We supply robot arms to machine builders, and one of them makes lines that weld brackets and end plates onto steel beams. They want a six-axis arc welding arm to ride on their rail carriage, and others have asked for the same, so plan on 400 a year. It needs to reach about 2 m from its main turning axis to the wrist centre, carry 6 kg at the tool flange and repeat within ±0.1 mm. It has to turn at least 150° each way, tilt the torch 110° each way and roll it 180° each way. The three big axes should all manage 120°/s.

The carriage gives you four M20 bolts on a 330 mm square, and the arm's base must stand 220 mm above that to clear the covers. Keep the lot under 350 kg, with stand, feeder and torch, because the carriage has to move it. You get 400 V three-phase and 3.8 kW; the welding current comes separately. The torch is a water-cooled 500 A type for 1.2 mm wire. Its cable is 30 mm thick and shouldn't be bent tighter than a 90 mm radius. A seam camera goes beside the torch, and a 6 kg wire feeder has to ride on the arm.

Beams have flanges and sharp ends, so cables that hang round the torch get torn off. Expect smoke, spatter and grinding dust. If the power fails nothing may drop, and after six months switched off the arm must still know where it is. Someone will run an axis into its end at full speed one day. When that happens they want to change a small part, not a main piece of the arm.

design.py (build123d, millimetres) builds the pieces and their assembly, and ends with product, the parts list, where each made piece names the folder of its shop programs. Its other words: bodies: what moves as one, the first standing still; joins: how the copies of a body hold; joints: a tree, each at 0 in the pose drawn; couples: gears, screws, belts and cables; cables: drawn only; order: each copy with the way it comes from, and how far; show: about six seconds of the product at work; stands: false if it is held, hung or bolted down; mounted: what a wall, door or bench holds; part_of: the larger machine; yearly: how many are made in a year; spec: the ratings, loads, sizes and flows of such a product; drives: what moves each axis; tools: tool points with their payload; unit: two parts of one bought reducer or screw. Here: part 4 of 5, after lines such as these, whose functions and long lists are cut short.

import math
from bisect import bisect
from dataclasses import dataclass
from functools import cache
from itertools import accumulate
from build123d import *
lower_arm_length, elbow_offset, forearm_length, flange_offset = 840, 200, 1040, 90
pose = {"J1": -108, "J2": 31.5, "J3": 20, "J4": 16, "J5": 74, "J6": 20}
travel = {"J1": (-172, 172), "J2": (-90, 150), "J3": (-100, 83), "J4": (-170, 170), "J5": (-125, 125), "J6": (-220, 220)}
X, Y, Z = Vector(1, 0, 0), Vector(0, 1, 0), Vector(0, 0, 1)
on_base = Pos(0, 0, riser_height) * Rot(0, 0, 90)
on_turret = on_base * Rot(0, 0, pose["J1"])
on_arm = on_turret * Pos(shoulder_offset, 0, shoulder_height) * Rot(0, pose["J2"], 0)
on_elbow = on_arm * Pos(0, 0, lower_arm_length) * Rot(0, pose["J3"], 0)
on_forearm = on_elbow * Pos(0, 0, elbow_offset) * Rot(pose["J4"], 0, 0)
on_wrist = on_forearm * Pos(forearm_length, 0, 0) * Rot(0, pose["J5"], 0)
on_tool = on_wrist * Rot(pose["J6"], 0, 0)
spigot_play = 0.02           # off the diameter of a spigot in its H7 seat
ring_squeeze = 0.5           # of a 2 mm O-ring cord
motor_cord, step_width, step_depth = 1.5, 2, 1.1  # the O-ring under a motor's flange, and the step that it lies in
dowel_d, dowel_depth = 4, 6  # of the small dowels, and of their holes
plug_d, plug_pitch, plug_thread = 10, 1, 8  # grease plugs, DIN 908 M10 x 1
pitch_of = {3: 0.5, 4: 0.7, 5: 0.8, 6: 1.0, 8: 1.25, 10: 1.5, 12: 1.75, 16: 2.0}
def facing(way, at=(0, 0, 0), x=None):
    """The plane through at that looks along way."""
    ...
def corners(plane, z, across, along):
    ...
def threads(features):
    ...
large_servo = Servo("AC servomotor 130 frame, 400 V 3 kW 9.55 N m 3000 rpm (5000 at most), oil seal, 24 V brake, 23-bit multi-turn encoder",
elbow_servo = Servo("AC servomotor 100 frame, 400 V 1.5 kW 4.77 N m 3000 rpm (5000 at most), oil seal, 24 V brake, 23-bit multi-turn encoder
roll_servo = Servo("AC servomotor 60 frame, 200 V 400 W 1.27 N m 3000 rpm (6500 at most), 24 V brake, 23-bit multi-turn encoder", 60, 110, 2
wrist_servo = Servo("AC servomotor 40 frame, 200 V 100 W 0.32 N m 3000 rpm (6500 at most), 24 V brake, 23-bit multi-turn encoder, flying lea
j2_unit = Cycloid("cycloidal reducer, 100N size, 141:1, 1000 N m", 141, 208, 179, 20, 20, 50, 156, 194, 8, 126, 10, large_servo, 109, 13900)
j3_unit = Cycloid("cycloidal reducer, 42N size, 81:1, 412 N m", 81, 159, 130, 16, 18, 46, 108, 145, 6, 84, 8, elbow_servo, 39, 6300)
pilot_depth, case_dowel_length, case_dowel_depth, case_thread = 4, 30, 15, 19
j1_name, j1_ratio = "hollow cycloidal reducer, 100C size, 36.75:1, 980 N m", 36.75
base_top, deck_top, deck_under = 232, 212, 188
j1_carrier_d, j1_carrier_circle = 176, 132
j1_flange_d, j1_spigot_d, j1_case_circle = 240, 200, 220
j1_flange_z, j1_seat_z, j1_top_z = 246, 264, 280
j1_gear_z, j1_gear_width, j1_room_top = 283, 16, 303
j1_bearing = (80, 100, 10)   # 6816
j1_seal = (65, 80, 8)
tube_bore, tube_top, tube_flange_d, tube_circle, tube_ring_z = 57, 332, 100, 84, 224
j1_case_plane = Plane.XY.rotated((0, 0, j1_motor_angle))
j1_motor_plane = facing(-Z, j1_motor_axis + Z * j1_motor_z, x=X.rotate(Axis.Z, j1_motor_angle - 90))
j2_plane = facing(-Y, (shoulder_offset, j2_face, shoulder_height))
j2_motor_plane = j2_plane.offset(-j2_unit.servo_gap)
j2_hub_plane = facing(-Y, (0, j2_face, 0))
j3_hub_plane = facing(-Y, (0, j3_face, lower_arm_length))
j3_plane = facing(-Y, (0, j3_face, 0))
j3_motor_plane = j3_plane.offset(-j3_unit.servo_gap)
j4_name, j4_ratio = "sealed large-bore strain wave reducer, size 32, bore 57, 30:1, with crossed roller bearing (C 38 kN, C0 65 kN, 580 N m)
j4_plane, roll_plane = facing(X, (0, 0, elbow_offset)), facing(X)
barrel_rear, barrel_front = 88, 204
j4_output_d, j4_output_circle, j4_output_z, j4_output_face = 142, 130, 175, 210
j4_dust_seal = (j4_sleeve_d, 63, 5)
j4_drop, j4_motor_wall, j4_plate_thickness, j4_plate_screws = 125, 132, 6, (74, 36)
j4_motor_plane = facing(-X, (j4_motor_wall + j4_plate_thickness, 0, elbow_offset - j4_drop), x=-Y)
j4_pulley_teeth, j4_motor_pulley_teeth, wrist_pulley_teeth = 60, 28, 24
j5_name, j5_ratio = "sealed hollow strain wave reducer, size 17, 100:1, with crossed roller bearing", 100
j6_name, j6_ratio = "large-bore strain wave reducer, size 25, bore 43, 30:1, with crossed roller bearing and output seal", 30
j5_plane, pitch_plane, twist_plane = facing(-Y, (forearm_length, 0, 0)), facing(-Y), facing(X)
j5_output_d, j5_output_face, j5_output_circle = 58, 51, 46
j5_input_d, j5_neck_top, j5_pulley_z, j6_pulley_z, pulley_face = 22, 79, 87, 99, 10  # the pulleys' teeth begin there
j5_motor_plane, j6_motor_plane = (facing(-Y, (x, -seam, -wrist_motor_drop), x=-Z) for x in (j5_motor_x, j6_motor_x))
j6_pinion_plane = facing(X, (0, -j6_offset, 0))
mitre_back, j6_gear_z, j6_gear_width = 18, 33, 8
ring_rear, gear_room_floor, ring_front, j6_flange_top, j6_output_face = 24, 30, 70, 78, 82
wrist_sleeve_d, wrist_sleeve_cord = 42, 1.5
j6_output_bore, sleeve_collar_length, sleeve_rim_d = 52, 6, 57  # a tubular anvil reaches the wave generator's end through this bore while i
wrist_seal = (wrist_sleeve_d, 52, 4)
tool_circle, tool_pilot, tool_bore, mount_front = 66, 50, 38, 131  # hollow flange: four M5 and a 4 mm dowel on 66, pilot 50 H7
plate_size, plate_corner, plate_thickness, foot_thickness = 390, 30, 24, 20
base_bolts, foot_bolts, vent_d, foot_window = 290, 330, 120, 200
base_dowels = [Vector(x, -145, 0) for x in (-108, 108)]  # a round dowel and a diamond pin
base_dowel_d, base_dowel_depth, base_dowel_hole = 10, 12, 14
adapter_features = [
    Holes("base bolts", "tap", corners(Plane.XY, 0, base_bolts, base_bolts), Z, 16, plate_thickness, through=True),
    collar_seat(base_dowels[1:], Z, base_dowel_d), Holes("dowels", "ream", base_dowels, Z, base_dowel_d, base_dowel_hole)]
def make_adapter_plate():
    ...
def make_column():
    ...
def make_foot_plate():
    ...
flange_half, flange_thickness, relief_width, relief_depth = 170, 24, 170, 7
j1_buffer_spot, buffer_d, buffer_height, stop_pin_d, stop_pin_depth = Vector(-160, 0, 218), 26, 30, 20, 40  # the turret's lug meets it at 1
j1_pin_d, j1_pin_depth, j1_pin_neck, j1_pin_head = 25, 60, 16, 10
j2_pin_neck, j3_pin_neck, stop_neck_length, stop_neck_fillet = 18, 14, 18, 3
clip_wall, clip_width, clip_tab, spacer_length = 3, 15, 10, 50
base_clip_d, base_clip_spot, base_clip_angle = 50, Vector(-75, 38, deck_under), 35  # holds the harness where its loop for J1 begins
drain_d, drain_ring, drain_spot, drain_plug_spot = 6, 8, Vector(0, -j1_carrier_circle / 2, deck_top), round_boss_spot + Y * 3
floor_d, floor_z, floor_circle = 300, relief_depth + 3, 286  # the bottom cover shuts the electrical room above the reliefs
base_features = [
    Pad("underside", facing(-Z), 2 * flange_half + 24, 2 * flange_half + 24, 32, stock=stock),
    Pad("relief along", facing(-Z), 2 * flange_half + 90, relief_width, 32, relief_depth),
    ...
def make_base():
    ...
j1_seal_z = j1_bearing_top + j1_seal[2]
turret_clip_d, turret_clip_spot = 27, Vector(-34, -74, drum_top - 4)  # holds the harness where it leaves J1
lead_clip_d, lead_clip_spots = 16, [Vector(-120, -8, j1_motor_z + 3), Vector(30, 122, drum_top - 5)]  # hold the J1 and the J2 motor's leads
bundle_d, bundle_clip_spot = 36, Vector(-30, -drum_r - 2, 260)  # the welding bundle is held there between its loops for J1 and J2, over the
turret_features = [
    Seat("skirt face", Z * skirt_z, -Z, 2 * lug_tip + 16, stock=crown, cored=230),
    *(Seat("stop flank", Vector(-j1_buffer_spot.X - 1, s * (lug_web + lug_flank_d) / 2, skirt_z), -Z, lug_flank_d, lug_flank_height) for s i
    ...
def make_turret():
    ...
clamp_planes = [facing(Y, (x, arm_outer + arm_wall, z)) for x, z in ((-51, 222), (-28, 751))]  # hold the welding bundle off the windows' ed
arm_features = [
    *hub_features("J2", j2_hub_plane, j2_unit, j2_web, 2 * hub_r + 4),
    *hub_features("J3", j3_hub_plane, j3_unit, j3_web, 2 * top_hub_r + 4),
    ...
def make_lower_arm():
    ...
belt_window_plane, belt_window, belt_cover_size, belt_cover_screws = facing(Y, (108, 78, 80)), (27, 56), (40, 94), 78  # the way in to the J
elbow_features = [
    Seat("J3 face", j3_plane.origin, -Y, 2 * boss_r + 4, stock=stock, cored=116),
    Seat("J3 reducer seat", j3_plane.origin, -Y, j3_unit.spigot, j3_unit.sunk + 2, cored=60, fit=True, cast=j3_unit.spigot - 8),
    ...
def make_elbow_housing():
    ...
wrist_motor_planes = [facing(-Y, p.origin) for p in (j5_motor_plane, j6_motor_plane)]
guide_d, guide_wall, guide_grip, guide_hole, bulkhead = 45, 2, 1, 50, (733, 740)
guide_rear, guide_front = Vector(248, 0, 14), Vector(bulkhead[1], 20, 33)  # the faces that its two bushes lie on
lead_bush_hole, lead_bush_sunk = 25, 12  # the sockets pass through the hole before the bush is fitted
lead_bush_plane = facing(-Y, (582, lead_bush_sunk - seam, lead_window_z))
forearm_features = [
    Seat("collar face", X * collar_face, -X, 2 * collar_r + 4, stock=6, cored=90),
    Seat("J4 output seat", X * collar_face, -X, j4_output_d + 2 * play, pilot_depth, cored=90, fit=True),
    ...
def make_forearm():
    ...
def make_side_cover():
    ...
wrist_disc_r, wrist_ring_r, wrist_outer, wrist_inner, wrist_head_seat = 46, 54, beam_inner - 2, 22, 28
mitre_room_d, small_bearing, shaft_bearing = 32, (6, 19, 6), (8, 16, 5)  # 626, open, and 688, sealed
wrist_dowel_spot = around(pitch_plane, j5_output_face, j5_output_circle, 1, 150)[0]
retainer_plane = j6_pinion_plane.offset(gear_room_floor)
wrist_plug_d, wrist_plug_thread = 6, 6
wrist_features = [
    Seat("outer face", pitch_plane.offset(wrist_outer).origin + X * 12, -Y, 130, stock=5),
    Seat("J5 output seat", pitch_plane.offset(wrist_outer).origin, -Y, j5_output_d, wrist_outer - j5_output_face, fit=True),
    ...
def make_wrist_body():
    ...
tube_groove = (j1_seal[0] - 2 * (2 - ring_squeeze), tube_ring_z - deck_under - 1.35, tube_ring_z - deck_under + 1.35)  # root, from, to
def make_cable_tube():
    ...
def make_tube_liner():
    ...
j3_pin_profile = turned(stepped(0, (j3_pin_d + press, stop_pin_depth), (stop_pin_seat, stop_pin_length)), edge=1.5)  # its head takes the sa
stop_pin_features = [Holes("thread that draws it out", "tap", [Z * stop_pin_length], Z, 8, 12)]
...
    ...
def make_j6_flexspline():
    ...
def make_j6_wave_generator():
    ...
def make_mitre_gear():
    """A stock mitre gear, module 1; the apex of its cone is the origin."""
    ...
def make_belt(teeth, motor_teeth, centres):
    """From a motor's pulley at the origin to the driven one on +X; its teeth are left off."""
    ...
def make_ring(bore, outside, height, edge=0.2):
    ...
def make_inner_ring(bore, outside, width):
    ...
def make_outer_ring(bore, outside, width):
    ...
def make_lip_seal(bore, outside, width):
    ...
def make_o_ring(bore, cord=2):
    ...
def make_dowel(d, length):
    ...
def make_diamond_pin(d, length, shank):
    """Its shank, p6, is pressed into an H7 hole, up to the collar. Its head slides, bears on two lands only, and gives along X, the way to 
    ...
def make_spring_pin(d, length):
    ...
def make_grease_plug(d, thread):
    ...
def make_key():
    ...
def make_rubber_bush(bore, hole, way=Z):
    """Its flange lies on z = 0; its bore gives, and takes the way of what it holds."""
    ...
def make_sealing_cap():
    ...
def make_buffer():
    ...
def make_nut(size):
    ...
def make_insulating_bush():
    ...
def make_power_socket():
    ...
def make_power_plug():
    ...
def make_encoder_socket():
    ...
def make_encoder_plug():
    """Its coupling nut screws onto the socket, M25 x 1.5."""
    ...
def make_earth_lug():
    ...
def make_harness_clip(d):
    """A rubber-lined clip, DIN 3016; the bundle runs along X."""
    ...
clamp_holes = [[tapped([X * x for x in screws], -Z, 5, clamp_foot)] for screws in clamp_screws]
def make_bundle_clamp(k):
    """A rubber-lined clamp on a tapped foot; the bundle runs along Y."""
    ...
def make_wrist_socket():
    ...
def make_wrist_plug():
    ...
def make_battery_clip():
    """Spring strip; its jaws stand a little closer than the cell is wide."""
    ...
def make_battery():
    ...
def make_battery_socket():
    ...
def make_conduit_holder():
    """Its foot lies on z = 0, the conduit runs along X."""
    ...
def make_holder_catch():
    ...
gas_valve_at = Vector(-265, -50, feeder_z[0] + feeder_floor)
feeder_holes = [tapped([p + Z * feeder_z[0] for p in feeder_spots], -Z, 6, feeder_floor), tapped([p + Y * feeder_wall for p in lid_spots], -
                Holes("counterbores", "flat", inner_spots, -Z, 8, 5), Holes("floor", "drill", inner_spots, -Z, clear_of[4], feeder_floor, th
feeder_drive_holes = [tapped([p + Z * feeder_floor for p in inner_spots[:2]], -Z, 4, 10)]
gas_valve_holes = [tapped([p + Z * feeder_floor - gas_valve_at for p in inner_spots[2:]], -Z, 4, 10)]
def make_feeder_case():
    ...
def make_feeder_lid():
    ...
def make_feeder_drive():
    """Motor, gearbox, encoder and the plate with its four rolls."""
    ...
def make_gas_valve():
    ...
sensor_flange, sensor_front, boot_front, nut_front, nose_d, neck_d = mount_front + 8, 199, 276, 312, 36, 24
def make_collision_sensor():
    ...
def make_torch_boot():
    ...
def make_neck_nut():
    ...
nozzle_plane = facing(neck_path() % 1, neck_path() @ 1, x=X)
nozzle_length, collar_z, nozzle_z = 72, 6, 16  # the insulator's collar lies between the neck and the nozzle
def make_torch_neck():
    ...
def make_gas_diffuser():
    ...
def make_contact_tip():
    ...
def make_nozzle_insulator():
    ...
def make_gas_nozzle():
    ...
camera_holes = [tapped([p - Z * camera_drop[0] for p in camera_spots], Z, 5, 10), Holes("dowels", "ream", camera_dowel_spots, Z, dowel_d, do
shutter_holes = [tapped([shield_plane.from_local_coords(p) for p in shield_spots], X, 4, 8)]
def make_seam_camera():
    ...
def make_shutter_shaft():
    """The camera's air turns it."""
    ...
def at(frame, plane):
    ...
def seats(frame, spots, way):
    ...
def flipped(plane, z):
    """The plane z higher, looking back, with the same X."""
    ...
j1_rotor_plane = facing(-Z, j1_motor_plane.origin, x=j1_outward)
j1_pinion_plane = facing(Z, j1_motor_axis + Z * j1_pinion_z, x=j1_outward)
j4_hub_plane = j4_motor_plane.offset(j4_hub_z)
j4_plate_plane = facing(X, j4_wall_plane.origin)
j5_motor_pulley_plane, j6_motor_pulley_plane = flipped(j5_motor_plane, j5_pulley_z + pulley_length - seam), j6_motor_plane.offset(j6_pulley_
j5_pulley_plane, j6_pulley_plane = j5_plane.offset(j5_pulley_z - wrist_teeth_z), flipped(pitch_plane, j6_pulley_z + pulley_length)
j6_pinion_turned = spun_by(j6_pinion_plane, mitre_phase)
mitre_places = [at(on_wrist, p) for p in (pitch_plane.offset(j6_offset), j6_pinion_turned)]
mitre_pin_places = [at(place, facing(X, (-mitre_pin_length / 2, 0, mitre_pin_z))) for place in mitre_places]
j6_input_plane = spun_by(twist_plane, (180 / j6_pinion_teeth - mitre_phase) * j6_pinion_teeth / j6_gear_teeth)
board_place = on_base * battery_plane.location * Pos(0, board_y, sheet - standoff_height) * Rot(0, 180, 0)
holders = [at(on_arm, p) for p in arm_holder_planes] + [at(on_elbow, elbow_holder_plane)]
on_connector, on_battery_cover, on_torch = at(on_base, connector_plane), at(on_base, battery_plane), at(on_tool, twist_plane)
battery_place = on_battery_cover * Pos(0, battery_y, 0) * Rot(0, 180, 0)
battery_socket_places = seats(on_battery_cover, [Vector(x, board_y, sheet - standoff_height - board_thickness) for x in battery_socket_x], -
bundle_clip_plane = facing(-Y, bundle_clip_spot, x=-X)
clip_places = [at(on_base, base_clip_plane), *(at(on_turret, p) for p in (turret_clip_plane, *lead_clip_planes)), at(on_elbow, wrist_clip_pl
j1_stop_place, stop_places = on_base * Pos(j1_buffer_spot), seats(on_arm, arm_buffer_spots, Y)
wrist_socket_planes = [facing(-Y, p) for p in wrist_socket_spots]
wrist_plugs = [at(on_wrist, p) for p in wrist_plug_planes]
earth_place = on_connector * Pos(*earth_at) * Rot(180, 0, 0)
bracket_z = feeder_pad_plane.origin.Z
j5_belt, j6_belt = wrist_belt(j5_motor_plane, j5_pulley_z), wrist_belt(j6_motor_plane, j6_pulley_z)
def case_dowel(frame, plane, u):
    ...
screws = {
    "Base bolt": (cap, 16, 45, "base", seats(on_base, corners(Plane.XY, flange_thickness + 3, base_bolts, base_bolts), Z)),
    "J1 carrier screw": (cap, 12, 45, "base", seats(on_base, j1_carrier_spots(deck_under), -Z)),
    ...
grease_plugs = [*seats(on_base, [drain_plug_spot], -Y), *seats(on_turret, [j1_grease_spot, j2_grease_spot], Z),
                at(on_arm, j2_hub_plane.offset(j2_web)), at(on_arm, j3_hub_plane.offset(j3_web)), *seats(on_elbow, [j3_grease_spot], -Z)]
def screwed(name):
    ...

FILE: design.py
if __name__ == "__main__":
    stator, rotor, brake, encoder = ({m: make(m) for m in (large_servo, elbow_servo, roll_servo, wrist_servo)} for make in (make_motor_stator, make_motor_rotor, make_motor_brake, make_motor_encoder))
    buffer, grease_plug, holder, catch = make_buffer(), make_grease_plug(plug_d, plug_thread), make_conduit_holder(), make_holder_catch()
    wrist_plate, wrist_pulley, mitre_gear = make_wrist_motor_plate(), make_wrist_pulley(), make_mitre_gear()
    assembly = Compound(children=[
        Pos(0, 0, 0) * make_foot_plate(),  # Foot plate-1
        Pos(0, 0, foot_thickness) * make_column(),  # Column-1
        on_base * make_adapter_plate(),  # Adapter plate-1
        on_base * Pos(base_dowels[0] - Z * base_dowel_depth) * make_dowel(base_dowel_d, 2 * base_dowel_depth),  # Base dowel-1
        on_base * Pos(base_dowels[1] - Z * base_dowel_depth) * make_diamond_pin(base_dowel_d, 2 * base_dowel_depth, base_dowel_depth),  # Base diamond pin-1
        on_base * make_base(),  # Base-1
        *[place * make_ring(17, 30, 3) for place in seats(on_base, corners(Plane.XY, flange_thickness, base_bolts, base_bolts), Z)],  # Base washer
        on_base * Pos(0, 0, deck_under) * make_cable_tube(),  # Cable tube-1
        on_base * Pos(0, 0, tube_top) * make_tube_liner(),  # Tube liner-1
        on_base * Pos(0, 0, tube_ring_z) * make_o_ring(tube_groove[0]),  # Tube O-ring-1
        on_base * Pos(drain_spot - Z * (2 - ring_squeeze) / 2) * make_o_ring(drain_ring),  # Drain O-ring-1
        on_base * Pos(0, 0, floor_z - sheet) * make_bottom_cover(),  # Bottom cover-1
        j1_stop_place * Pos(0, 0, -j1_pin_depth) * make_j1_stop_pin(),  # J1 stop pin-1
        stop_places[0] * Pos(0, 0, -stop_pin_depth) * make_stop_pin(j2_pin_neck),  # Stop pin-1
        stop_places[1] * Pos(0, 0, -stop_pin_depth) * make_stop_pin(j3_pin_neck, j3_pin_profile),  # J3 stop pin-1
        *[place * buffer for place in (*stop_places, j1_stop_place)],  # Buffer
        *[place * make_ring(6.4, 14, spacer_length) for place in clip_places],  # Clip spacer
        clip_places[0] * Pos(0, 0, spacer_length) * make_harness_clip(base_clip_d),  # Base clip-1
        clip_places[1] * Pos(0, 0, spacer_length) * make_harness_clip(turret_clip_d),  # Turret clip-1
        *[place * Pos(0, 0, spacer_length) * make_harness_clip(lead_clip_d) for place in clip_places[2:4]],  # Lead clip
        clip_places[4] * Pos(0, 0, spacer_length) * make_harness_clip(wrist_leads_d),  # Wrist lead clip-1
        at(on_turret, bundle_clip_plane) * make_harness_clip(bundle_d),  # Bundle clip-1
        on_connector * make_connector_plate(),  # Connector plate-1
        on_connector * Pos(*socket_at, panel) * make_power_socket(),  # Power socket-1
        on_connector * Pos(*socket_at, panel) * make_power_plug(),  # Power plug-1
        on_connector * Pos(*signal_socket_at, panel) * make_encoder_socket(),  # Encoder socket-1
        on_connector * Pos(*signal_socket_at, panel) * make_encoder_plug(),  # Encoder plug-1
        on_connector * Pos(*earth_at, panel) * make_ring(6.4, 12, 1.6),  # Earth washer-1
        earth_place * make_earth_lug(),  # Earth lug-1
        earth_place * Pos(0, 0, 1) * make_nut(6),  # Earth nut-1
        on_battery_cover * make_battery_cover(),  # Battery cover-1
        *[place * make_ring(3, 4.2, standoff_height, 0.05) for place in seats(on_battery_cover, corners(board_plane, sheet, *board_screws), -Z)],  # Stand-off
        board_place * make_battery_board(),  # Battery board-1
        *[place * make_battery_socket() for place in battery_socket_places],  # Battery socket
        battery_place * make_battery_clip(),  # Battery clip-1
        battery_place * make_battery(),  # Battery-1

        on_base * make_j1_carrier(),  # J1 reducer carrier-1
        on_turret * make_j1_case(),  # J1 reducer case-1
        at(on_turret, j1_case_plane) * make_j1_input(),  # J1 reducer input-1
        *[on_turret * Pos(0, 0, b[1]) * make_output_bearing(b) for b in j1_bearings],  # J1 main bearing
        on_turret * Pos(0, 0, j1_lip[1]) * make_lip_seal(j1_carrier_d, j1_carrier_d + 12, 6),  # J1 reducer seal-1
        on_turret * Pos(0, 0, j1_seat_z + 7) * make_o_ring(j1_spigot_d - 3),  # J1 case O-ring-1
        at(on_turret, j1_case_plane.offset(j1_gear_z)) * make_j1_gear(),  # J1 gear-1
        on_turret * Pos(0, 0, j1_room_top) * make_inner_ring(*j1_bearing),  # J1 gear inner ring-1
        on_turret * Pos(0, 0, j1_room_top) * make_outer_ring(j1_bearing[0], j1_bearing[1] - spigot_play, j1_bearing[2]),  # J1 gear outer ring-1
        at(on_turret, flipped(Plane.XY, j1_seal_z + 1)) * make_lip_seal(*j1_seal),  # Tube seal-1
        on_turret * make_turret(),  # Turret-1
        at(on_turret, j1_pinion_plane) * make_j1_pinion(),  # J1 pinion-1
        *[at(on_turret, p) * stator[large_servo] for p in (j1_motor_plane, j2_motor_plane)],  # Large motor stator
        *[at(on_turret, p) * rotor[large_servo] for p in (j1_rotor_plane, j2_motor_plane)],  # Large motor rotor
        *[at(on_turret, p) * brake[large_servo] for p in (j1_motor_plane, j2_motor_plane)],  # Large motor brake
        *[at(on_turret, p) * encoder[large_servo] for p in (j1_motor_plane, j2_motor_plane)],  # Large motor encoder
        *[at(on_turret, p.offset(step_depth / 2)) * make_o_ring(large_servo.spigot, motor_cord) for p in (j1_motor_plane, j2_motor_plane)],  # Large motor O-ring
        *[place * grease_plug for place in grease_plugs],  # Grease plug

        at(on_turret, j2_plane) * make_cycloid_case(j2_unit),  # J2 reducer case-1
        case_dowel(on_turret, j2_plane, j2_unit),  # J2 case dowel-1
        at(on_arm, j2_hub_plane) * make_cycloid_output(j2_unit),  # J2 reducer output-1
        at(on_turret, j2_plane) * make_cycloid_input(j2_unit),  # J2 reducer input-1
        *[at(on_turret, j2_plane.offset(b[1])) * make_output_bearing(b) for b in cycloid_bearings(j2_unit)],  # J2 main bearing
        at(on_turret, flipped(j2_plane, j2_unit.length - 8)) * make_lip_seal(j2_unit.output, j2_unit.output + 12, 6),  # J2 reducer seal-1
        at(on_turret, j2_plane.offset(-j2_unit.sunk / 2)) * make_o_ring(j2_unit.spigot - 3),  # J2 case O-ring-1
        at(on_arm, j2_hub_plane.offset(j2_unit.length - 0.5)) * make_o_ring(j2_unit.output / 2 - 2),  # J2 output O-ring-1
        on_arm * make_lower_arm(),  # Lower arm-1
        *[place * holder for place in holders],  # Conduit holder
        *[place * catch for place in holders],  # Holder catch
        at(on_arm, clamp_planes[0]) * make_bundle_clamp(0),  # Lower bundle clamp-1
        at(on_arm, clamp_planes[1]) * make_bundle_clamp(1),  # Upper bundle clamp-1

        at(on_elbow, j3_plane) * make_cycloid_case(j3_unit),  # J3 reducer case-1
        case_dowel(on_elbow, j3_plane, j3_unit),  # J3 case dowel-1
        at(on_arm, j3_hub_plane) * make_cycloid_output(j3_unit),  # J3 reducer output-1
        at(on_elbow, j3_plane) * make_cycloid_input(j3_unit),  # J3 reducer input-1
        *[at(on_elbow, j3_plane.offset(b[1])) * make_output_bearing(b) for b in cycloid_bearings(j3_unit)],  # J3 main bearing
        at(on_elbow, flipped(j3_plane, j3_unit.length - 8)) * make_lip_seal(j3_unit.output, j3_unit.output + 12, 6),  # J3 reducer seal-1
        at(on_elbow, j3_plane.offset(-j3_unit.sunk / 2)) * make_o_ring(j3_unit.spigot - 3),  # J3 case O-ring-1
        at(on_arm, j3_hub_plane.offset(j3_unit.length - 0.5)) * make_o_ring(j3_unit.output / 2 - 2),  # J3 output O-ring-1
        on_elbow * make_elbow_housing(),  # Elbow housing-1
        at(on_elbow, j3_motor_plane) * stator[elbow_servo],  # J3 motor stator-1
        at(on_elbow, j3_motor_plane) * rotor[elbow_servo],  # J3 motor rotor-1
        at(on_elbow, j3_motor_plane) * brake[elbow_servo],  # J3 motor brake-1
        at(on_elbow, j3_motor_plane) * encoder[elbow_servo],  # J3 motor encoder-1
        at(on_elbow, j3_motor_plane.offset(step_depth / 2)) * make_o_ring(elbow_servo.spigot, motor_cord),  # J3 motor O-ring-1

        at(on_elbow, j4_plane) * make_j4_circular_spline(),  # J4 circular spline-1
        at(on_forearm, roll_plane) * make_j4_flexspline(),  # J4 flexspline-1
        at(on_elbow, j4_plane) * make_j4_wave_generator(),  # J4 wave generator-1
        at(on_elbow, j4_plane.offset(j4_bearing[1])) * make_output_bearing(j4_bearing),  # J4 crossed roller bearing-1
        at(on_forearm, roll_plane.offset(j4_output_seal_z)) * make_lip_seal(*j4_output_seal),  # J4 output seal-1
        *[at(on_elbow, p) * make_lip_seal(*j4_input_seal) for p in (j4_plane.offset(j4_input_seal_z[0]), flipped(j4_plane, j4_input_seal_z[1] + j4_input_seal[2]))],  # J4 input seal
        at(on_elbow, j4_plane.offset(j4_pulley_z)) * make_j4_pulley(),  # J4 pulley-1
        at(on_elbow, j4_hub_plane) * make_j4_motor_pulley(),  # J4 motor pulley-1
        at(on_elbow, facing(X, (j4_pulley_z + 3.5, 0, elbow_offset - j4_drop), x=Z)) * make_belt(j4_pulley_teeth, j4_motor_pulley_teeth, j4_drop),  # J4 belt-1
        at(on_elbow, j4_plate_plane) * make_j4_motor_plate(),  # J4 motor plate-1
        at(on_elbow, j4_motor_plane) * stator[roll_servo],  # J4 motor stator-1
        at(on_elbow, j4_motor_plane) * rotor[roll_servo],  # J4 motor rotor-1
        at(on_elbow, j4_motor_plane) * brake[roll_servo],  # J4 motor brake-1
        at(on_elbow, j4_motor_plane) * encoder[roll_servo],  # J4 motor encoder-1
        at(on_elbow, j4_plane.offset(barrel_rear)) * make_j4_cover(),  # J4 cover-1
        at(on_elbow, flipped(j4_plane, barrel_rear - j4_cover_thickness + j4_dust_seal[2])) * make_lip_seal(*j4_dust_seal),  # J4 dust seal-1
        at(on_elbow, belt_window_plane) * make_belt_cover(),  # Belt cover-1
        at(on_forearm, roll_plane.offset(j4_output_face)) * make_j4_sleeve(),  # J4 sleeve-1
        *[place * make_ring(4.3, 8, guide_spacer_length) for place in seats(on_forearm, guide_spots(roll_plane, j4_output_face + 5), X)],  # Guide spacer
        at(on_forearm, roll_plane.offset(guide_plate_x)) * make_guide_plate(),  # Guide plate-1
        *[place * make_rubber_bush(guide_d - guide_grip, guide_hole, roll_plane.to_local_coords(guide_way)) for place in seats(on_forearm, (guide_rear, guide_front), X)],  # Guide bush
        at(on_forearm, lead_bush_plane) * make_rubber_bush(wrist_leads_d, lead_bush_hole),  # Lead bush-1
        at(on_forearm, guide_plane) * make_guide_tube(),  # Guide tube-1

        on_elbow * Pos(0, 0, bracket_z) * make_feeder_bracket(),  # Feeder bracket-1
        on_elbow * Pos(0, 0, bracket_z + bracket_thickness) * make_feeder_insulator(),  # Feeder insulator-1
        *[place * make_insulating_bush() for place in seats(on_elbow, [p + Z * bracket_z for p in feeder_spots], -Z)],  # Insulating bush
        *[place * make_ring(*feeder_washer) for place in seats(on_elbow, [p + Z * (bracket_z - bush_flange) for p in feeder_spots], -Z)],  # Feeder washer
        on_elbow * make_feeder_case(),  # Feeder case-1
        on_elbow * make_feeder_lid(),  # Feeder lid-1
        on_elbow * make_feeder_drive(),  # Feeder drive-1
        on_elbow * Pos(gas_valve_at) * make_gas_valve(),  # Gas valve-1

        on_forearm * make_forearm(),  # Forearm-1
        on_forearm * make_side_cover(),  # Side cover-1
        *[at(on_forearm, p) * wrist_plate for p in wrist_motor_planes],  # Wrist motor plate
        *[at(on_forearm, p) * stator[wrist_servo] for p in (j5_motor_plane, j6_motor_plane)],  # Wrist motor stator
        *[at(on_forearm, p) * rotor[wrist_servo] for p in (j5_motor_plane, j6_motor_plane)],  # Wrist motor rotor
        *[at(on_forearm, p) * brake[wrist_servo] for p in (j5_motor_plane, j6_motor_plane)],  # Wrist motor brake
        *[at(on_forearm, p) * encoder[wrist_servo] for p in (j5_motor_plane, j6_motor_plane)],  # Wrist motor encoder
        *[at(on_forearm, p) * make_wrist_socket() for p in wrist_socket_planes],  # Wrist motor socket
        *[at(on_forearm, p) * make_wrist_plug() for p in wrist_socket_planes],  # Wrist motor plug
        *[place * wrist_pulley for place in (at(on_forearm, j5_motor_pulley_plane), at(on_forearm, j6_motor_pulley_plane), at(on_wrist, j6_pulley_plane))],  # Wrist pulley
        at(on_forearm, j5_pulley_plane) * make_j5_pulley(),  # J5 pulley-1
        at(on_forearm, j5_belt[0]) * make_belt(wrist_pulley_teeth, wrist_pulley_teeth, j5_belt[1]),  # J5 belt-1
        at(on_forearm, j6_belt[0]) * make_belt(wrist_pulley_teeth, wrist_pulley_teeth, j6_belt[1]),  # J6 belt-1
        at(on_forearm, j5_plane) * make_j5_circular_spline(),  # J5 circular spline-1
        at(on_wrist, pitch_plane) * make_j5_flexspline(),  # J5 flexspline-1
        at(on_forearm, j5_plane) * make_j5_wave_generator(),  # J5 wave generator-1
        at(on_forearm, j5_plane.offset(j5_bearing[1])) * make_output_bearing(j5_bearing),  # J5 crossed roller bearing-1
        at(on_forearm, j5_plane.offset(j5_output_seal_z)) * make_lip_seal(*j5_output_seal),  # J5 output seal-1
        at(on_forearm, flipped(j5_plane, j5_neck_top)) * make_lip_seal(*j5_input_seal),  # J5 input seal-1

        on_wrist * make_wrist_body(),  # Wrist body-1
        at(on_wrist, facing(-Y, wrist_dowel_spot, x=wrist_dowel_spot - pitch_plane.offset(j5_output_face).origin).offset(-dowel_depth)) * make_diamond_pin(dowel_d, 2 * dowel_depth, dowel_depth),  # Wrist dowel-1
        at(on_wrist, twist_plane.offset(gear_room_floor - wrist_seal[2] - 0.5)) * make_lip_seal(*wrist_seal),  # Wrist seal-1
        *[place * make_grease_plug(wrist_plug_d, wrist_plug_thread) for place in wrist_plugs],  # Wrist grease plug
        at(on_wrist, pitch_plane.offset(wrist_inner)) * Pos(0, 0, 4) * Rot(180, 0, 0) * make_sealing_cap(),  # Sealing cap-1
        at(on_wrist, pitch_plane) * make_j6_shaft(),  # J6 shaft-1
        at(on_wrist, pitch_plane) * key_plane.offset(-key_sunk).location * make_key(),  # J6 shaft key-1
        *[at(on_wrist, pitch_plane.offset(z)) * make_inner_ring(*shaft_bearing) for z in j6_shaft_bearings],  # Shaft inner ring
        *[at(on_wrist, pitch_plane.offset(z)) * make_outer_ring(*shaft_bearing) for z in j6_shaft_bearings],  # Shaft outer ring
        *[place * mitre_gear for place in mitre_places],  # Mitre gear
        *[place * make_spring_pin(mitre_pin_d, mitre_pin_length) for place in mitre_pin_places],  # Mitre pin
        at(on_wrist, j6_pinion_turned) * make_j6_pinion(),  # J6 pinion-1
        *[at(on_wrist, j6_pinion_plane.offset(mitre_back + k * small_bearing[2])) * make_inner_ring(*small_bearing) for k in (0, 1)],  # Pinion inner ring
        *[at(on_wrist, j6_pinion_plane.offset(mitre_back + k * small_bearing[2])) * make_outer_ring(*small_bearing) for k in (0, 1)],  # Pinion outer ring
        at(on_wrist, retainer_plane) * make_pinion_retainer(),  # Pinion retainer-1
        at(on_wrist, j6_input_plane.offset(j6_gear_z)) * make_j6_gear(),  # J6 gear-1
        at(on_wrist, twist_plane) * make_j6_circular_spline(),  # J6 circular spline-1
        on_torch * make_j6_flexspline(),  # J6 flexspline-1
        at(on_wrist, j6_input_plane) * make_j6_wave_generator(),  # J6 wave generator-1
        at(on_wrist, twist_plane.offset(j6_bearing[1])) * make_output_bearing(j6_bearing),  # J6 crossed roller bearing-1
        at(on_wrist, flipped(twist_plane, j6_flange_top)) * make_lip_seal(*j6_output_seal),  # J6 output seal-1
        on_torch * Pos(0, 0, j6_output_face - step_width / 2) * make_o_ring(j6_output_bore, wrist_sleeve_cord),  # Wrist sleeve O-ring-1
        on_torch * Pos(0, 0, j6_output_face) * make_wrist_sleeve(),  # Wrist sleeve-1
        on_torch * Pos(0, 0, ring_rear) * make_wrist_liner(),  # Wrist liner-1
        on_torch * Pos(0, 0, j6_output_face) * make_tool_flange(),  # Tool flange-1

        on_torch * Pos(tool_circle / 2, 0, flange_offset - 6) * make_dowel(dowel_d, 10),  # Tool dowel-1
        on_torch * Pos(0, 0, flange_offset) * make_torch_mount(),  # Torch mount-1

        on_torch * Pos(torch_dowel_spot + Z * (flange_offset - dowel_depth)) * make_dowel(dowel_d, 10),  # Torch dowel-1
        *[at(on_tool, facing(-Z, p).offset(-dowel_depth)) * make_dowel(dowel_d, 2 * dowel_depth) for p, _ in camera_pin_pairs],  # Camera dowel
        *[at(on_tool, facing(-Z, q, x=q - p).offset(-dowel_depth)) * make_diamond_pin(dowel_d, 2 * dowel_depth, dowel_depth) for p, q in camera_pin_pairs],  # Camera diamond pin
        on_torch * make_collision_sensor(),  # Collision sensor-1
        on_torch * make_torch_boot(),  # Torch boot-1
        on_torch * make_torch_neck(),  # Torch neck-1
        on_torch * make_neck_nut(),  # Neck nut-1
        at(on_torch, nozzle_plane) * make_gas_diffuser(),  # Gas diffuser-1
        at(on_torch, nozzle_plane) * make_contact_tip(),  # Contact tip-1
        at(on_torch, nozzle_plane) * make_nozzle_insulator(),  # Nozzle insulator-1
        at(on_torch, nozzle_plane) * make_gas_nozzle(),  # Gas nozzle-1
        on_tool * make_camera_arm(),  # Camera arm-1
        on_tool * make_seam_camera(),  # Seam camera-1
        on_tool * make_shutter_shaft(),  # Shutter shaft-1
        at(on_tool, shield_plane) * make_spatter_shield(),  # Spatter shield-1

        *screwed("Base bolt"),  # Base bolt
        *screwed("J1 carrier screw"),  # J1 carrier screw
        *screwed("Cable tube screw"),  # Cable tube screw
        *screwed("Base clip screw"),  # Base clip screw
        *screwed("Bottom cover screw"),  # Bottom cover screw
        *screwed("Connector plate screw"),  # Connector plate screw
        *screwed("Power socket screw"),  # Power socket screw
        *screwed("Encoder socket screw"),  # Encoder socket screw
        *screwed("Earth screw"),  # Earth screw
        *screwed("Battery cover screw"),  # Battery cover screw
        *screwed("Board screw"),  # Board screw
        *screwed("Battery screw"),  # Battery screw
        *screwed("J1 case screw"),  # J1 case screw
        *screwed("Turret clip screw"),  # Turret clip screw
        *screwed("Lead clip screw"),  # Lead clip screw
        *screwed("Bundle clip screw"),  # Bundle clip screw
        *screwed("J1 gear screw"),  # J1 gear screw
        *screwed("J1 set screw"),  # J1 set screw
        *screwed("J1 motor screw"),  # J1 motor screw
        *screwed("J2 motor screw"),  # J2 motor screw
        *screwed("J2 case screw"),  # J2 case screw
        *screwed("J2 output screw"),  # J2 output screw
        *screwed("J3 output screw"),  # J3 output screw
        *screwed("Arm holder screw"),  # Arm holder screw
        *screwed("Bundle clamp screw"),  # Bundle clamp screw
        *screwed("J3 case screw"),  # J3 case screw
        *screwed("J3 motor screw"),  # J3 motor screw
        *screwed("Elbow holder screw"),  # Elbow holder screw
        *screwed("J4 reducer screw"),  # J4 reducer screw
        *screwed("J4 motor screw"),  # J4 motor screw
        *screwed("J4 plate screw"),  # J4 plate screw
        *screwed("J4 cover screw"),  # J4 cover screw
        *screwed("Belt cover screw"),  # Belt cover screw
        *screwed("Wrist lead clip screw"),  # Wrist lead clip screw
        *screwed("J4 pulley screw"),  # J4 pulley screw
        *screwed("J4 set screw"),  # J4 set screw
        *screwed("Bracket screw"),  # Bracket screw
        *screwed("Feeder floor screw"),  # Feeder floor screw
        *screwed("Feeder lid screw"),  # Feeder lid screw
        *screwed("Feeder screw"),  # Feeder screw
        *screwed("J4 output screw"),  # J4 output screw
        *screwed("J4 sleeve screw"),  # J4 sleeve screw
        *screwed("Guide plate screw"),  # Guide plate screw
        *screwed("Wrist socket screw"),  # Wrist socket screw
        *screwed("J5 reducer screw"),  # J5 reducer screw
        *screwed("J5 motor screw"),  # J5 motor screw
        *screwed("J6 motor screw"),  # J6 motor screw
        *screwed("Motor plate screw"),  # Motor plate screw
        *screwed("Side cover screw"),  # Side cover screw
        *screwed("J5 motor set screw"),  # J5 motor set screw
        *screwed("J6 motor set screw"),  # J6 motor set screw
        *screwed("J5 pulley set screw"),  # J5 pulley set screw
        *screwed("J6 pulley set screw"),  # J6 pulley set screw
        *screwed("Retainer screw"),  # Retainer screw
        *screwed("Wrist screw"),  # Wrist screw
        *screwed("J6 reducer screw"),  # J6 reducer screw
        *screwed("Tool flange screw"),  # Tool flange screw
        *screwed("Torch screw"),  # Torch screw
        *screwed("Camera arm screw"),  # Camera arm screw
        *screwed("Camera screw"),  # Camera screw
        *screwed("Shield screw"),  # Shield screw
    ])


# ---------------------------------------------------------------- the product
def point(frame, p=(0, 0, 0)):
    return list((frame * Pos(Vector(p))).position)


def way(frame, direction):
    return list((frame * Pos(Vector(direction).normalized())).position - frame.position)


def copies(name, count=None):
    return [f"{name}-{k + 1}" for k in range(count or len(screws[name][4]))]


def one(*names):
    return [f"{name}-1" for name in names]


def made(name, material, finish, features=()):
    return {name: {"folder": name.lower().replace(" ", "_"), "material": material, "finish": finish, **({"threads": t} if (t := threads(features)) else {})}}


def bought(name, sold_as, finish, material, grams, features=(), **more):
    return {name: {"bought": sold_as, "finish": finish, "material": material, "grams": round(grams), **({"threads": t} if (t := threads(features)) else {}), **more}}


def servo_pieces(name, m):
    return {**bought(f"{name} stator", m.name, "#26282b paint", "aluminium", m.grams * 0.58, servo_holes(m)), **bought(f"{name} rotor", m.name, "steel", "steel", m.grams * 0.25),
            **bought(f"{name} brake", m.name, "zinc steel", "steel", m.grams * 0.13), **bought(f"{name} encoder", m.name, "black plastic", "PBT-GF30", m.grams * 0.04)}


def bearing_grams(bearing):
    r, _, width, height = bearing
    return math.tau * r * width * height * 0.007


small_diamond_pin = f"diamond locating pin {dowel_d} p6 x {2 * dowel_depth} with collar, hardened and ground"


def cycloid_pieces(axis, u):
    return {**bought(f"{axis} reducer case", u.name, "blackened steel", "steel", u.grams * 0.3), **bought(f"{axis} reducer output", u.name, "steel", "steel", u.grams * 0.58, cycloid_output_holes(u)),
            **bought(f"{axis} reducer input", u.name, "steel", "steel", u.grams * 0.05), **bought(f"{axis} main bearing", u.name, "steel", "steel", bearing_grams(cycloid_bearings(u)[0])),
            **bought(f"{axis} reducer seal", u.name, "brown rubber", "rubber FKM", u.grams * 0.003), **bought(f"{axis} case dowel", f"diamond locating pin {u.case_screw} p6 x {case_dowel_length} with collar, hardened and ground", "steel", "steel", u.case_screw ** 2 / 7),
            f"{axis} case O-ring": {"bought": f"ORING {u.spigot - 3}x2"}, f"{axis} output O-ring": {"bought": f"ORING {u.output // 2 - 2}x2"}}


def wave_pieces(axis, name, grams, bearing, seals, fixed_holes, output_holes, input_holes=()):
    return {**bought(f"{axis} circular spline", name, "#e4e4e0 paint" if axis == "J6" else "steel", "steel", grams * 0.48, fixed_holes), **bought(f"{axis} flexspline", name, "blackened steel", "steel", grams * 0.32, output_holes),
            **bought(f"{axis} wave generator", name, "steel", "steel", grams * 0.14, input_holes), **bought(f"{axis} crossed roller bearing", name, "steel", "steel", bearing_grams(bearing)),
            **{k: v for end, seal in zip(("output", "input"), seals) for k, v in bought(f"{axis} {end} seal", name, "brown rubber", "rubber FKM", seal[0] / 8).items()}}


def thread(male, d, pitch, z0, z1, plane=Plane.XY):
    return [{"male": male, "d": d, "pitch": pitch, "from": list(plane.offset(z0).origin), "to": list(plane.offset(z1).origin)}]


white, slate, orange = "#e4e4e0 paint", "#2b3644 paint", "#e8661f paint"
iron, ductile, alloy, bar, steel, gear_steel = "cast iron", "ductile iron", "aluminium A356", "aluminium 6061-T6", "mild steel S235", "case-hardening steel 16MnCr5"
feeder, torch, holder_name = "four-roll robot wire feeder 24 V 80 W, with encoder and gas valve", "water-cooled robot torch neck 500 A, 22 degrees, for 1.2 mm wire", "conduit holder NW 36 with catch"
camera_name = "laser seam camera 24 V 8 W, with air purge and pneumatic shutter actuator"
pieces = {
    **made("Foot plate", steel, slate), **made("Column", steel, slate), **made("Adapter plate", steel, slate, adapter_features),
    **made("Base", iron, white, base_features), **made("Turret", ductile, white, turret_features), **made("Lower arm", ductile, white, arm_features),
    **made("Elbow housing", alloy, white, elbow_features), **made("Forearm", alloy, white, forearm_features), **made("Side cover", alloy, white), **made("Wrist body", alloy, white, wrist_features),
    **made("Cable tube", "steel C45", "blackened steel"), **made("Tube liner", "acetal (POM)", "black plastic"), **made("Stop pin", "alloy steel 42CrMo4", "steel", stop_pin_features),
    **made("J1 stop pin", "alloy steel 42CrMo4", "steel", j1_pin_features), **made("J3 stop pin", "alloy steel 42CrMo4", "steel", stop_pin_features), **made("Bottom cover", steel, "zinc steel"),
    **made("J1 gear", gear_steel, "steel"), **made("J1 pinion", gear_steel, "steel", j1_pinion_features),
    **made("Connector plate", steel, "zinc steel", connector_plate_features), **made("Battery cover", steel, "#55595e paint", battery_cover_features), **made("Battery board", "FR4", "green"),
    **made("J4 pulley", bar, "aluminium"), **made("J4 motor pulley", bar, "aluminium", j4_motor_pulley_features), **made("J4 motor plate", steel, "zinc steel", j4_plate_features),
    **made("J4 cover", bar, white, j4_cover_features), **made("Belt cover", steel, white), **made("J4 sleeve", "acetal (POM)", "black plastic"), **made("Feeder bracket", steel, "black paint"), **made("Feeder insulator", "acetal (POM)", "black plastic"),
    **made("Wrist motor plate", steel, "zinc steel"), **made("Wrist pulley", bar, "aluminium", wrist_pulley_features), **made("J5 pulley", bar, "aluminium", j5_pulley_features),
    **made("Guide tube", "HDPE", "black plastic"), **made("Guide plate", "acetal (POM)", "black plastic"), **made("Pinion retainer", steel, "blackened steel"),
    **made("J6 shaft", "alloy steel 42CrMo4", "steel"), **made("J6 pinion", gear_steel, "steel"), **made("J6 gear", gear_steel, "steel"),
    **made("Wrist sleeve", "steel C45", "blackened steel"), **made("Wrist liner", "acetal (POM)", "black plastic"), **made("Tool flange", "alloy steel 42CrMo4", "blackened steel", tool_flange_features),
    **made("Torch mount", bar, "aluminium", torch_mount_features), **made("Camera arm", bar, "#34373b aluminium"), **made("Spatter shield", "aluminium 5052-H32", orange),

    **servo_pieces("Large motor", large_servo), **servo_pieces("J3 motor", elbow_servo), **servo_pieces("J4 motor", roll_servo), **servo_pieces("Wrist motor", wrist_servo),
    **bought("J1 reducer case", j1_name, "blackened steel", "steel", 4600), **bought("J1 reducer carrier", j1_name, "steel", "steel", 10800, j1_carrier_holes),
    **bought("J1 reducer input", j1_name, "steel", "steel", 1900, j1_input_holes), **bought("J1 main bearing", j1_name, "steel", "steel", bearing_grams(j1_bearings[0])), **bought("J1 reducer seal", j1_name, "brown rubber", "rubber FKM", 50),
    "Tube O-ring": {"bought": f"ORING {tube_groove[0]:g}x2"}, "J1 case O-ring": {"bought": f"ORING {j1_spigot_d - 3}x2"}, "Drain O-ring": {"bought": f"ORING {drain_ring}x2"},
    "Large motor O-ring": {"bought": f"ORING {large_servo.spigot}x{motor_cord}"}, "J3 motor O-ring": {"bought": f"ORING {elbow_servo.spigot}x{motor_cord}"},
    **cycloid_pieces("J2", j2_unit), **cycloid_pieces("J3", j3_unit),
    **wave_pieces("J4", j4_name, 4200, j4_bearing, (j4_output_seal, j4_input_seal), j4_fixed_holes, j4_output_holes, j4_input_holes),
    **wave_pieces("J5", j5_name, 700, j5_bearing, (j5_output_seal, j5_input_seal), (), j5_output_holes), **wave_pieces("J6", j6_name, 1100, j6_bearing, (j6_output_seal,), (), j6_output_holes),
    **bought("J1 gear inner ring", "ball bearing 6816", "steel", "steel", 60), **bought("J1 gear outer ring", "ball bearing 6816", "steel", "steel", 95),
    **{f"{name} {ring} ring": {"bought": f"BEARING {size}"} for name, size in (("Shaft", 688), ("Pinion", 626)) for ring in ("inner", "outer")},
    **bought("Tube seal", "rotary shaft seal 65 x 80 x 8", "brown rubber", "rubber FKM", 18), **bought("Sealing cap", "rubber-covered sealing cap 32 x 4", "black rubber", "rubber NBR", 4),
    **bought("J4 dust seal", "rotary shaft seal 55 x 63 x 5", "black rubber", "rubber NBR", 6), **bought("Wrist seal", "rotary shaft seal 42 x 52 x 4", "brown rubber", "rubber FKM", 5),
    "Wrist sleeve O-ring": {"bought": f"ORING {j6_output_bore}x{wrist_sleeve_cord}"}, **bought("J6 shaft key", "parallel key DIN 6885 A 3 x 3 x 14", "steel", "steel C45", 1),
    **bought("Mitre gear", "stock mitre gear, module 1, 16 teeth, bore 6, hardened teeth, hub reamed for a 2 mm pin", "steel", "steel", 9),
    "Mitre pin": {"bought": f"coiled spring pin ISO 8748, {mitre_pin_d} x {mitre_pin_length}", "finish": "blackened steel", "material": "steel"},
    **{k: v for axis, length in (("J4", 475), ("J5", 790), ("J6", 950)) for k, v in bought(f"{axis} belt", f"toothed belt HTD {length}-5M-9", "black rubber", "rubber CR", length * 0.035).items()},
    **bought("Buffer", "polyurethane sleeve 20 x 26 x 30", "#d8cf9a rubber", "TPU", 8), **bought("Feeder washer", "large washer ISO 7093 M6", "zinc steel", "steel", 3),
    **bought("Guide bush", "rubber bush 45 in 50", "black rubber", "rubber EPDM", 5), **bought("Lead bush", "split strain-relief bush 12 in 25", "black rubber", "rubber EPDM", 1),
    **bought("Guide spacer", "spacer 4.3 x 8 x 30", "zinc steel", "steel", 8),
    **{k: v for name, holes in zip(("Lower", "Upper"), clamp_holes) for k, v in bought(f"{name} bundle clamp", f"rubber-lined hose clamp {bundle_d}, with tapped foot 2 x M5", "zinc steel", "steel", 60, holes).items()},
    **bought("Wrist motor socket", "keyed latching socket, 12 poles 250 V 5 A", "black plastic", "PBT-GF30 V0", 5), **bought("Wrist motor plug", "keyed latching plug, 12 poles 250 V 5 A", "black plastic", "PBT-GF30 V0", 5),
    **bought("Clip spacer", "spacer 6.4 x 14 x 50", "zinc steel", "steel", 48), **bought("Insulating bush", "insulating shoulder washer M6", "#6b4a2b plastic", "phenolic laminate", 1),
    **{k: v for name, d in (("Base", base_clip_d), ("Turret", turret_clip_d), ("Lead", lead_clip_d), ("Wrist lead", wrist_leads_d), ("Bundle", bundle_d))
       for k, v in bought(f"{name} clip", f"rubber-lined clip DIN 3016, {d} x {clip_width}", "zinc steel", "steel", 0.6 * d).items()},
    **bought("Earth lug", "crimp ring terminal M6, 2.5 mm2", "zinc steel", "copper", 2), "Earth nut": {"bought": "ISO4032 M6"},
    **bought("Grease plug", "screw plug M10 x 1, hexagon socket, with captive sealing ring", "zinc steel", "steel", 8, threads=thread(True, plug_d, plug_pitch, 0, -plug_thread)),
    **bought("Wrist grease plug", "screw plug M6, hexagon socket, with captive sealing ring", "zinc steel", "steel", 2, threads=thread(True, wrist_plug_d, pitch_of[wrist_plug_d], 0, -wrist_plug_thread)),
    **bought("Power socket", "heavy-duty bulkhead socket, size 16B, 40 poles 500 V 16 A", "aluminium", "aluminium", 260), **bought("Power plug", "heavy-duty plug in hood, size 16B, 40 poles 500 V 16 A", "#a9adb0 paint", "aluminium", 380),
    **bought("Encoder socket", "keyed round flange socket, 28 poles", "aluminium", "zinc", 45, threads=thread(True, 25, 1.5, 18, 6)),
    **bought("Encoder plug", "keyed round plug, 28 poles", "aluminium", "zinc", 80, threads=thread(False, 25, 1.5, 8, 18)),
    **bought("Battery", "lithium primary cell ER26500 3.6 V 9 Ah, with leads and keyed plug", "#3b5fa8 plastic", "steel", 55), **bought("Battery clip", "spring mounting clip, 26 mm", "zinc steel", "spring steel", 10, flexible=True),
    **bought("Battery socket", "keyed board socket, 2 poles, pitch 2.5 mm", "black plastic", "PA6", 1),
    **bought("Conduit holder", holder_name, "black plastic", "PA6", 120), **bought("Holder catch", holder_name, "red plastic", "PA6", 3),
    **bought("Feeder case", feeder, "#dd3428 paint", "steel", 2000, feeder_holes), **bought("Feeder lid", feeder, "#45494c paint", "steel", 1100), **bought("Feeder drive", feeder, "aluminium", "aluminium", 2900, feeder_drive_holes),
    **bought("Gas valve", feeder, "brass", "brass", 180, gas_valve_holes),
    **bought("Collision sensor", "insulated torch holder with sprung collision switch, 24 V", "aluminium", "aluminium", 900, threads=thread(True, nose_d, 1.5, boot_front + 20, boot_front)),
    **bought("Torch boot", "rubber boot for the torch holder", "#202226 rubber", "rubber EPDM", 90), **bought("Torch neck", torch, "#c9ae98 steel", "stainless steel 304", 620, threads=thread(True, 16, 1, 22, collar_z, nozzle_plane) + thread(False, 8, 1, 22, 12, nozzle_plane)),
    **bought("Neck nut", torch, "#e8661f plastic", "PA6-GF30", 70, threads=thread(False, nose_d, 1.5, boot_front, boot_front + 20)),
    **bought("Gas diffuser", "tip holder and gas diffuser, M8 x 1 to M6", "brass", "brass", 25, threads=thread(True, 8, 1, 22, 13) + thread(False, 6, 1, 46, 38)),
    **bought("Contact tip", "contact tip M6 x 32 for 1.2 mm wire", "copper", "copper", 10, threads=thread(True, 6, 1, 46, 38)),
    **bought("Nozzle insulator", "nozzle insulator, glass-silicone laminate, M16 x 1 to M20 x 1", "#c2a05e plastic", "phenolic laminate", 8,
             threads=thread(False, 16, 1, collar_z, 21) + thread(True, 20, 1, nozzle_z + 10, nozzle_z)),
    **bought("Gas nozzle", "conical gas nozzle 16 x 56, M20 x 1", "chrome", "copper", 70, threads=thread(False, 20, 1, nozzle_z, nozzle_z + 10)),
    **bought("Seam camera", camera_name, orange, "aluminium", 625, camera_holes), **bought("Shutter shaft", camera_name, "aluminium", "aluminium", 25, shutter_holes),
    "Base dowel": {"bought": "ISO2338 10x24"}, **{f"{name} dowel": {"bought": f"ISO2338 4x{length}"} for name, length in (("Tool", 10), ("Torch", 10), ("Camera", 12))},
    **bought("Wrist dowel", small_diamond_pin, "steel", "steel", 1), **bought("Camera diamond pin", small_diamond_pin, "steel", "steel", 1),
    **bought("Base diamond pin", f"diamond locating pin {base_dowel_d} p6 x {2 * base_dowel_depth} with collar, hardened and ground", "steel", "steel", 12),
    "Base washer": {"bought": "ISO7089 M16"}, "Earth washer": {"bought": "ISO7089 M6"},
    "Stand-off": {"bought": f"STANDOFF M3x{standoff_height}"},
    **{name: {"bought": f"{standard} M{size}x{length}"} for name, (standard, size, length, *_) in screws.items()}}


def motor(name, k=1):
    return [f"{name} {part}-{k}" for part in ("stator", "brake", "encoder")]


def whole_motor(name, k=1):
    return [*motor(name, k), f"{name} rotor-{k}"]


def cycloid_case(axis):
    return [f"{axis} reducer case-1", f"{axis} reducer seal-1", *copies(f"{axis} main bearing", 2)]


def wave_case(axis):
    seals = {"J4": copies("J4 input seal", 2), "J5": one("J5 output seal", "J5 input seal"), "J6": one("J6 output seal")}
    return [*one(f"{axis} circular spline", f"{axis} crossed roller bearing"), *seals[axis]]


def wave_unit(axis):
    return [*wave_case(axis), *one(f"{axis} flexspline", f"{axis} wave generator"), *one("J4 output seal") * (axis == "J4")]


feeder_parts = one("Feeder case", "Feeder lid", "Feeder drive", "Gas valve")
arm_stop_pins = one("Stop pin", "J3 stop pin")
torch_parts = one("Torch neck", "Neck nut", "Gas diffuser", "Contact tip", "Nozzle insulator", "Gas nozzle")
bodies = {
    "base": one("Foot plate", "Column", "Adapter plate", "Base"),
    "turret": [*one("Turret", "Turret clip", "J1 case O-ring", "J1 gear outer ring", "Tube seal", "J2 case O-ring"), *cycloid_case("J1"), *cycloid_case("J2"), *motor("Large motor"), *motor("Large motor", 2),
               *copies("Large motor O-ring", 2), *copies("Grease plug", 3)[1:], "J2 case dowel-1", *copies("Clip spacer", 4)[1:], *copies("Lead clip", 2), "Bundle clip-1"],
    "lower arm": [*one("Lower arm", "J2 reducer output", "J3 reducer output", "J2 output O-ring", "J3 output O-ring", "Lower bundle clamp", "Upper bundle clamp"),
                  *arm_stop_pins, *copies("Buffer", 2), "Grease plug-4", "Grease plug-5", *copies("Conduit holder", 2), *copies("Holder catch", 2)],
    "elbow": [*one("Elbow housing", "J3 case O-ring", "J4 motor plate", "J4 belt", "J4 cover", "J4 dust seal", "Belt cover", "Wrist lead clip", "Feeder bracket", "Feeder insulator"), *cycloid_case("J3"), *motor("J3 motor"), *motor("J4 motor"), *wave_case("J4"),
              *feeder_parts, *copies("Insulating bush", 4), *copies("Feeder washer", 4), "J3 case dowel-1", "Clip spacer-5", "J3 motor O-ring-1", "Grease plug-6", "Conduit holder-3", "Holder catch-3"],
    "forearm": [*one("Forearm", "Side cover", "J4 flexspline", "J4 output seal", "J4 sleeve", "J5 belt", "J6 belt", "Guide tube", "Guide plate", "Lead bush"),
                *(copy for name in ("Guide spacer", "Guide bush", "Wrist motor plate", "Wrist motor socket", "Wrist motor plug") for copy in copies(name, 2)), *motor("Wrist motor"), *motor("Wrist motor", 2), *wave_case("J5")],
    "wrist": [*one("Wrist body", "J5 flexspline", "Sealing cap", "Shaft outer ring", "Wrist dowel", "Wrist seal", "Pinion retainer"), *copies("Pinion outer ring", 2), *copies("Wrist grease plug", 2), *wave_case("J6")],
    "tool": [*one("Tool flange", "J6 flexspline", "Wrist sleeve", "Wrist liner", "Wrist sleeve O-ring", "Tool dowel", "Torch mount", "Torch dowel", "Collision sensor", "Torch boot", "Camera arm", "Seam camera"), *copies("Camera dowel", 2), *copies("Camera diamond pin", 2), *torch_parts],
    "shutter": one("Shutter shaft", "Spatter shield"),
    "J1 gear": one("J1 gear", "J1 reducer input", "J1 gear inner ring"), "J1 rotor": one("Large motor rotor", "J1 pinion"),
    "J2 rotor": ["Large motor rotor-2", "J2 reducer input-1"], "J3 rotor": one("J3 motor rotor", "J3 reducer input"),
    "J4 input": one("J4 wave generator", "J4 pulley"), "J4 rotor": one("J4 motor rotor", "J4 motor pulley"),
    "J5 input": [*one("J5 wave generator", "J5 pulley"), "Shaft outer ring-2"], "J5 rotor": one("Wrist motor rotor", "Wrist pulley"),
    "J6 input": one("J6 wave generator", "J6 gear"), "J6 pinion": ["J6 pinion-1", "Mitre gear-2", "Mitre pin-2", *copies("Pinion inner ring", 2)],
    "J6 shaft": ["J6 shaft-1", "J6 shaft key-1", "Mitre gear-1", "Mitre pin-1", "Wrist pulley-3", *copies("Shaft inner ring", 2)], "J6 rotor": ["Wrist motor rotor-2", "Wrist pulley-2"]}
for name, (_, _, _, body, _) in screws.items():
    bodies[body] += copies(name)


def axis(name, on, moves, frame, direction, where=(0, 0, 0)):
    return {"name": name, "type": "hinge", "on": on, "moves": moves, "at": point(frame, where), "axis": way(frame, direction), "range": [end - pose[name] for end in travel[name]]}


def shaft(name, on, frame, where, direction):
    return {"name": name, "type": "hinge", "on": on, "moves": name, "at": point(frame, where), "axis": way(frame, direction)}


def drive(joint, name, k, motor_torque, ratio, efficiency, reducer, speed, **more):
    """The lesser of what the motor gives through the gearing (three times its rating at the peak) and what the reducer bears: (rated, when starting and stopping)."""
    rated, peak = (min(math.floor(times * motor_torque * ratio * efficiency), most) for times, most in zip((1, 3), reducer))
    return {"joint": joint, "by": [f"{name} stator-{k}", f"{name} rotor-{k}"], "rated": rated, "peak": peak, "speed": speed, "brake": True, **more}


def move(seconds, *angles, shutter=shutter_swing, **more):
    return {"move": {**dict(zip(pose, angles)), "Shutter": shutter}, "seconds": seconds, **more}


def put(names, frame, direction, distance):
    return {"put": names if isinstance(names, list) else [names if names[0] == "@" or names[-1].isdigit() and "-" in names[-3:] else f"{names}-1"], "from": way(frame, direction), "travel": distance}


def tighten(*names, deep=0):
    return [put(copies(name), screws[name][4][0], Z, screws[name][2] + deep + 4) for name in names]


def plugs(*numbers):
    return [put(f"Grease plug-{k}", grease_plugs[k - 1], Z, 12) for k in numbers]


def group(name, first, *steps):
    return {"group": name, "steps": [{"put": first}, *steps]}


def bearing(name, k):
    return [f"{name} inner ring-{k}", f"{name} outer ring-{k}"]


def wrist_motor_steps(axis_name, k):
    return [group(f"{axis_name} motor", whole_motor("Wrist motor", k), put(f"Wrist motor plate-{k}", on_forearm, -Y, 35), *tighten(f"{axis_name} motor screw"),
                  put(f"Wrist pulley-{k}", on_forearm, -Y, 30), *tighten(f"{axis_name} motor set screw")), put(f"@{axis_name} motor", on_forearm, -Y, 110)]


def stop_steps(k):
    return [put(name, stop_places[k], Z, stop_pin_depth + 5) for name in (arm_stop_pins[k], f"Buffer-{k + 1}")]


def clip_steps(name, *numbers):
    clips = [step for n, k in enumerate(numbers) for step in (put(f"Clip spacer-{k + 1}", clip_places[k], Z, 10), put(f"{name} clip-{n + 1}", clip_places[k], Z, 10))]
    return [*clips, *tighten(f"{name} clip screw")]


def led_in(name, frame, *moves):
    """Straight moves in a link's frame, from the copy's place outward."""
    return {"put": [name], "path": [list(Vector(way(frame, m)) * Vector(m).length) for m in moves]}


def cycloid_steps(axis_name, frame):
    return [group(f"{axis_name} reducer", [*cycloid_case(axis_name), *one(f"{axis_name} reducer output", f"{axis_name} reducer input")],
                  put(f"{axis_name} case O-ring", frame, Y, 110), put(f"{axis_name} output O-ring", frame, -Y, 10)),
            put(f"{axis_name} case dowel", frame, -Y, 20), put(f"@{axis_name} reducer", frame, -Y, 120), *tighten(f"{axis_name} case screw")]


# The belts are endless: each is laid over its pulleys with the motor slid in, and tensioned by sliding it back
# The J4 belt goes in by the cover's opening, and is hooked over the motor's pulley through the side window; the large pulley then slides into it
# The harness is pulled in once the forearm is on, ahead of the torch cable: a draw cord takes the wrist motors' sockets, one behind the other,
# through the J4 sleeve, under the guide tube and out of the lead bush's hole; the split bush is then closed round the leads and pressed in from outside
# The bottom, battery, belt and side covers and the connector plate are bedded on sealant, and the J6 reducer's flange and the J5 reducer's output on anaerobic flange sealant
order = [
    {"put": ["Foot plate-1"]}, put("Column", on_base, Z, 20), put("Adapter plate", on_base, Z, 20), put(one("Base dowel", "Base diamond pin"), on_base, Z, 20),
    group("J1 gear", ["J1 gear-1"], put(bearing("J1 gear", 1), on_base, Z, 15)),
    group("J1 reducer", [*cycloid_case("J1"), *one("J1 reducer carrier", "J1 reducer input")], put("J1 case O-ring", on_base, Z, 20),
          put("@J1 gear", on_base, Z, 10), *tighten("J1 gear screw")),
    group("cable tube", ["Cable tube-1"], put("Tube O-ring", on_base, Z, 115), put("Tube liner", on_base, Z, 40)),
    group("base", ["Base-1"], put("Drain O-ring", on_base, Z, 25), put("J1 stop pin", on_base, Z, j1_pin_depth + 20), put("Buffer-3", on_base, Z, buffer_height + 5)),
    group("turntable", ["Turret-1"], put("Tube seal", on_base, -Z, 100), put("@J1 reducer", on_base, -Z, 90), *tighten("J1 case screw"),
          put("@base", on_base, -Z, 40), *tighten("J1 carrier screw"), put("@cable tube", on_base, -Z, 345), *tighten("Cable tube screw"), *clip_steps("Base", 0),
          put("Bottom cover", on_base, -Z, 15), *tighten("Bottom cover screw")),
    put("@turntable", on_base, Z, 30), put(copies("Base washer", 4), on_base, Z, 10), *tighten("Base bolt"), *plugs(1, 2, 3),
    *clip_steps("Turret", 1), *clip_steps("Lead", 2, 3), put("Bundle clip", on_turret, -Y, 10), *tighten("Bundle clip screw"),
    put("Large motor O-ring-1", on_base, Z, 10), put("Large motor O-ring-2", on_turret, Y, 10),
    group("J1 motor", whole_motor("Large motor"), put("J1 pinion", on_base, -Z, 55), *tighten("J1 set screw")), put("@J1 motor", on_base, Z, 80), *tighten("J1 motor screw"),
    *cycloid_steps("J2", on_turret), put(whole_motor("Large motor", 2), on_turret, Y, 70), *tighten("J2 motor screw"),
    group("lower arm", ["Lower arm-1"], *stop_steps(0), *stop_steps(1), led_in("Lower bundle clamp-1", on_arm, (45, 0, -190), (0, -60, 0)), led_in("Upper bundle clamp-1", on_arm, (0, 0, 85), (0, -60, 0)),
          *tighten("Bundle clamp screw")),
    put("@lower arm", on_arm, -Y, 70), *tighten("J2 output screw"), *plugs(4),

    group("J6 reducer", wave_unit("J6"), put("J6 gear", on_wrist, -X, 12)),
    group("tool flange", ["Tool flange-1"], put("Tool dowel", on_tool, X, 12), put("Wrist sleeve", on_wrist, -X, 10), put("Wrist liner", on_wrist, -X, 20)),
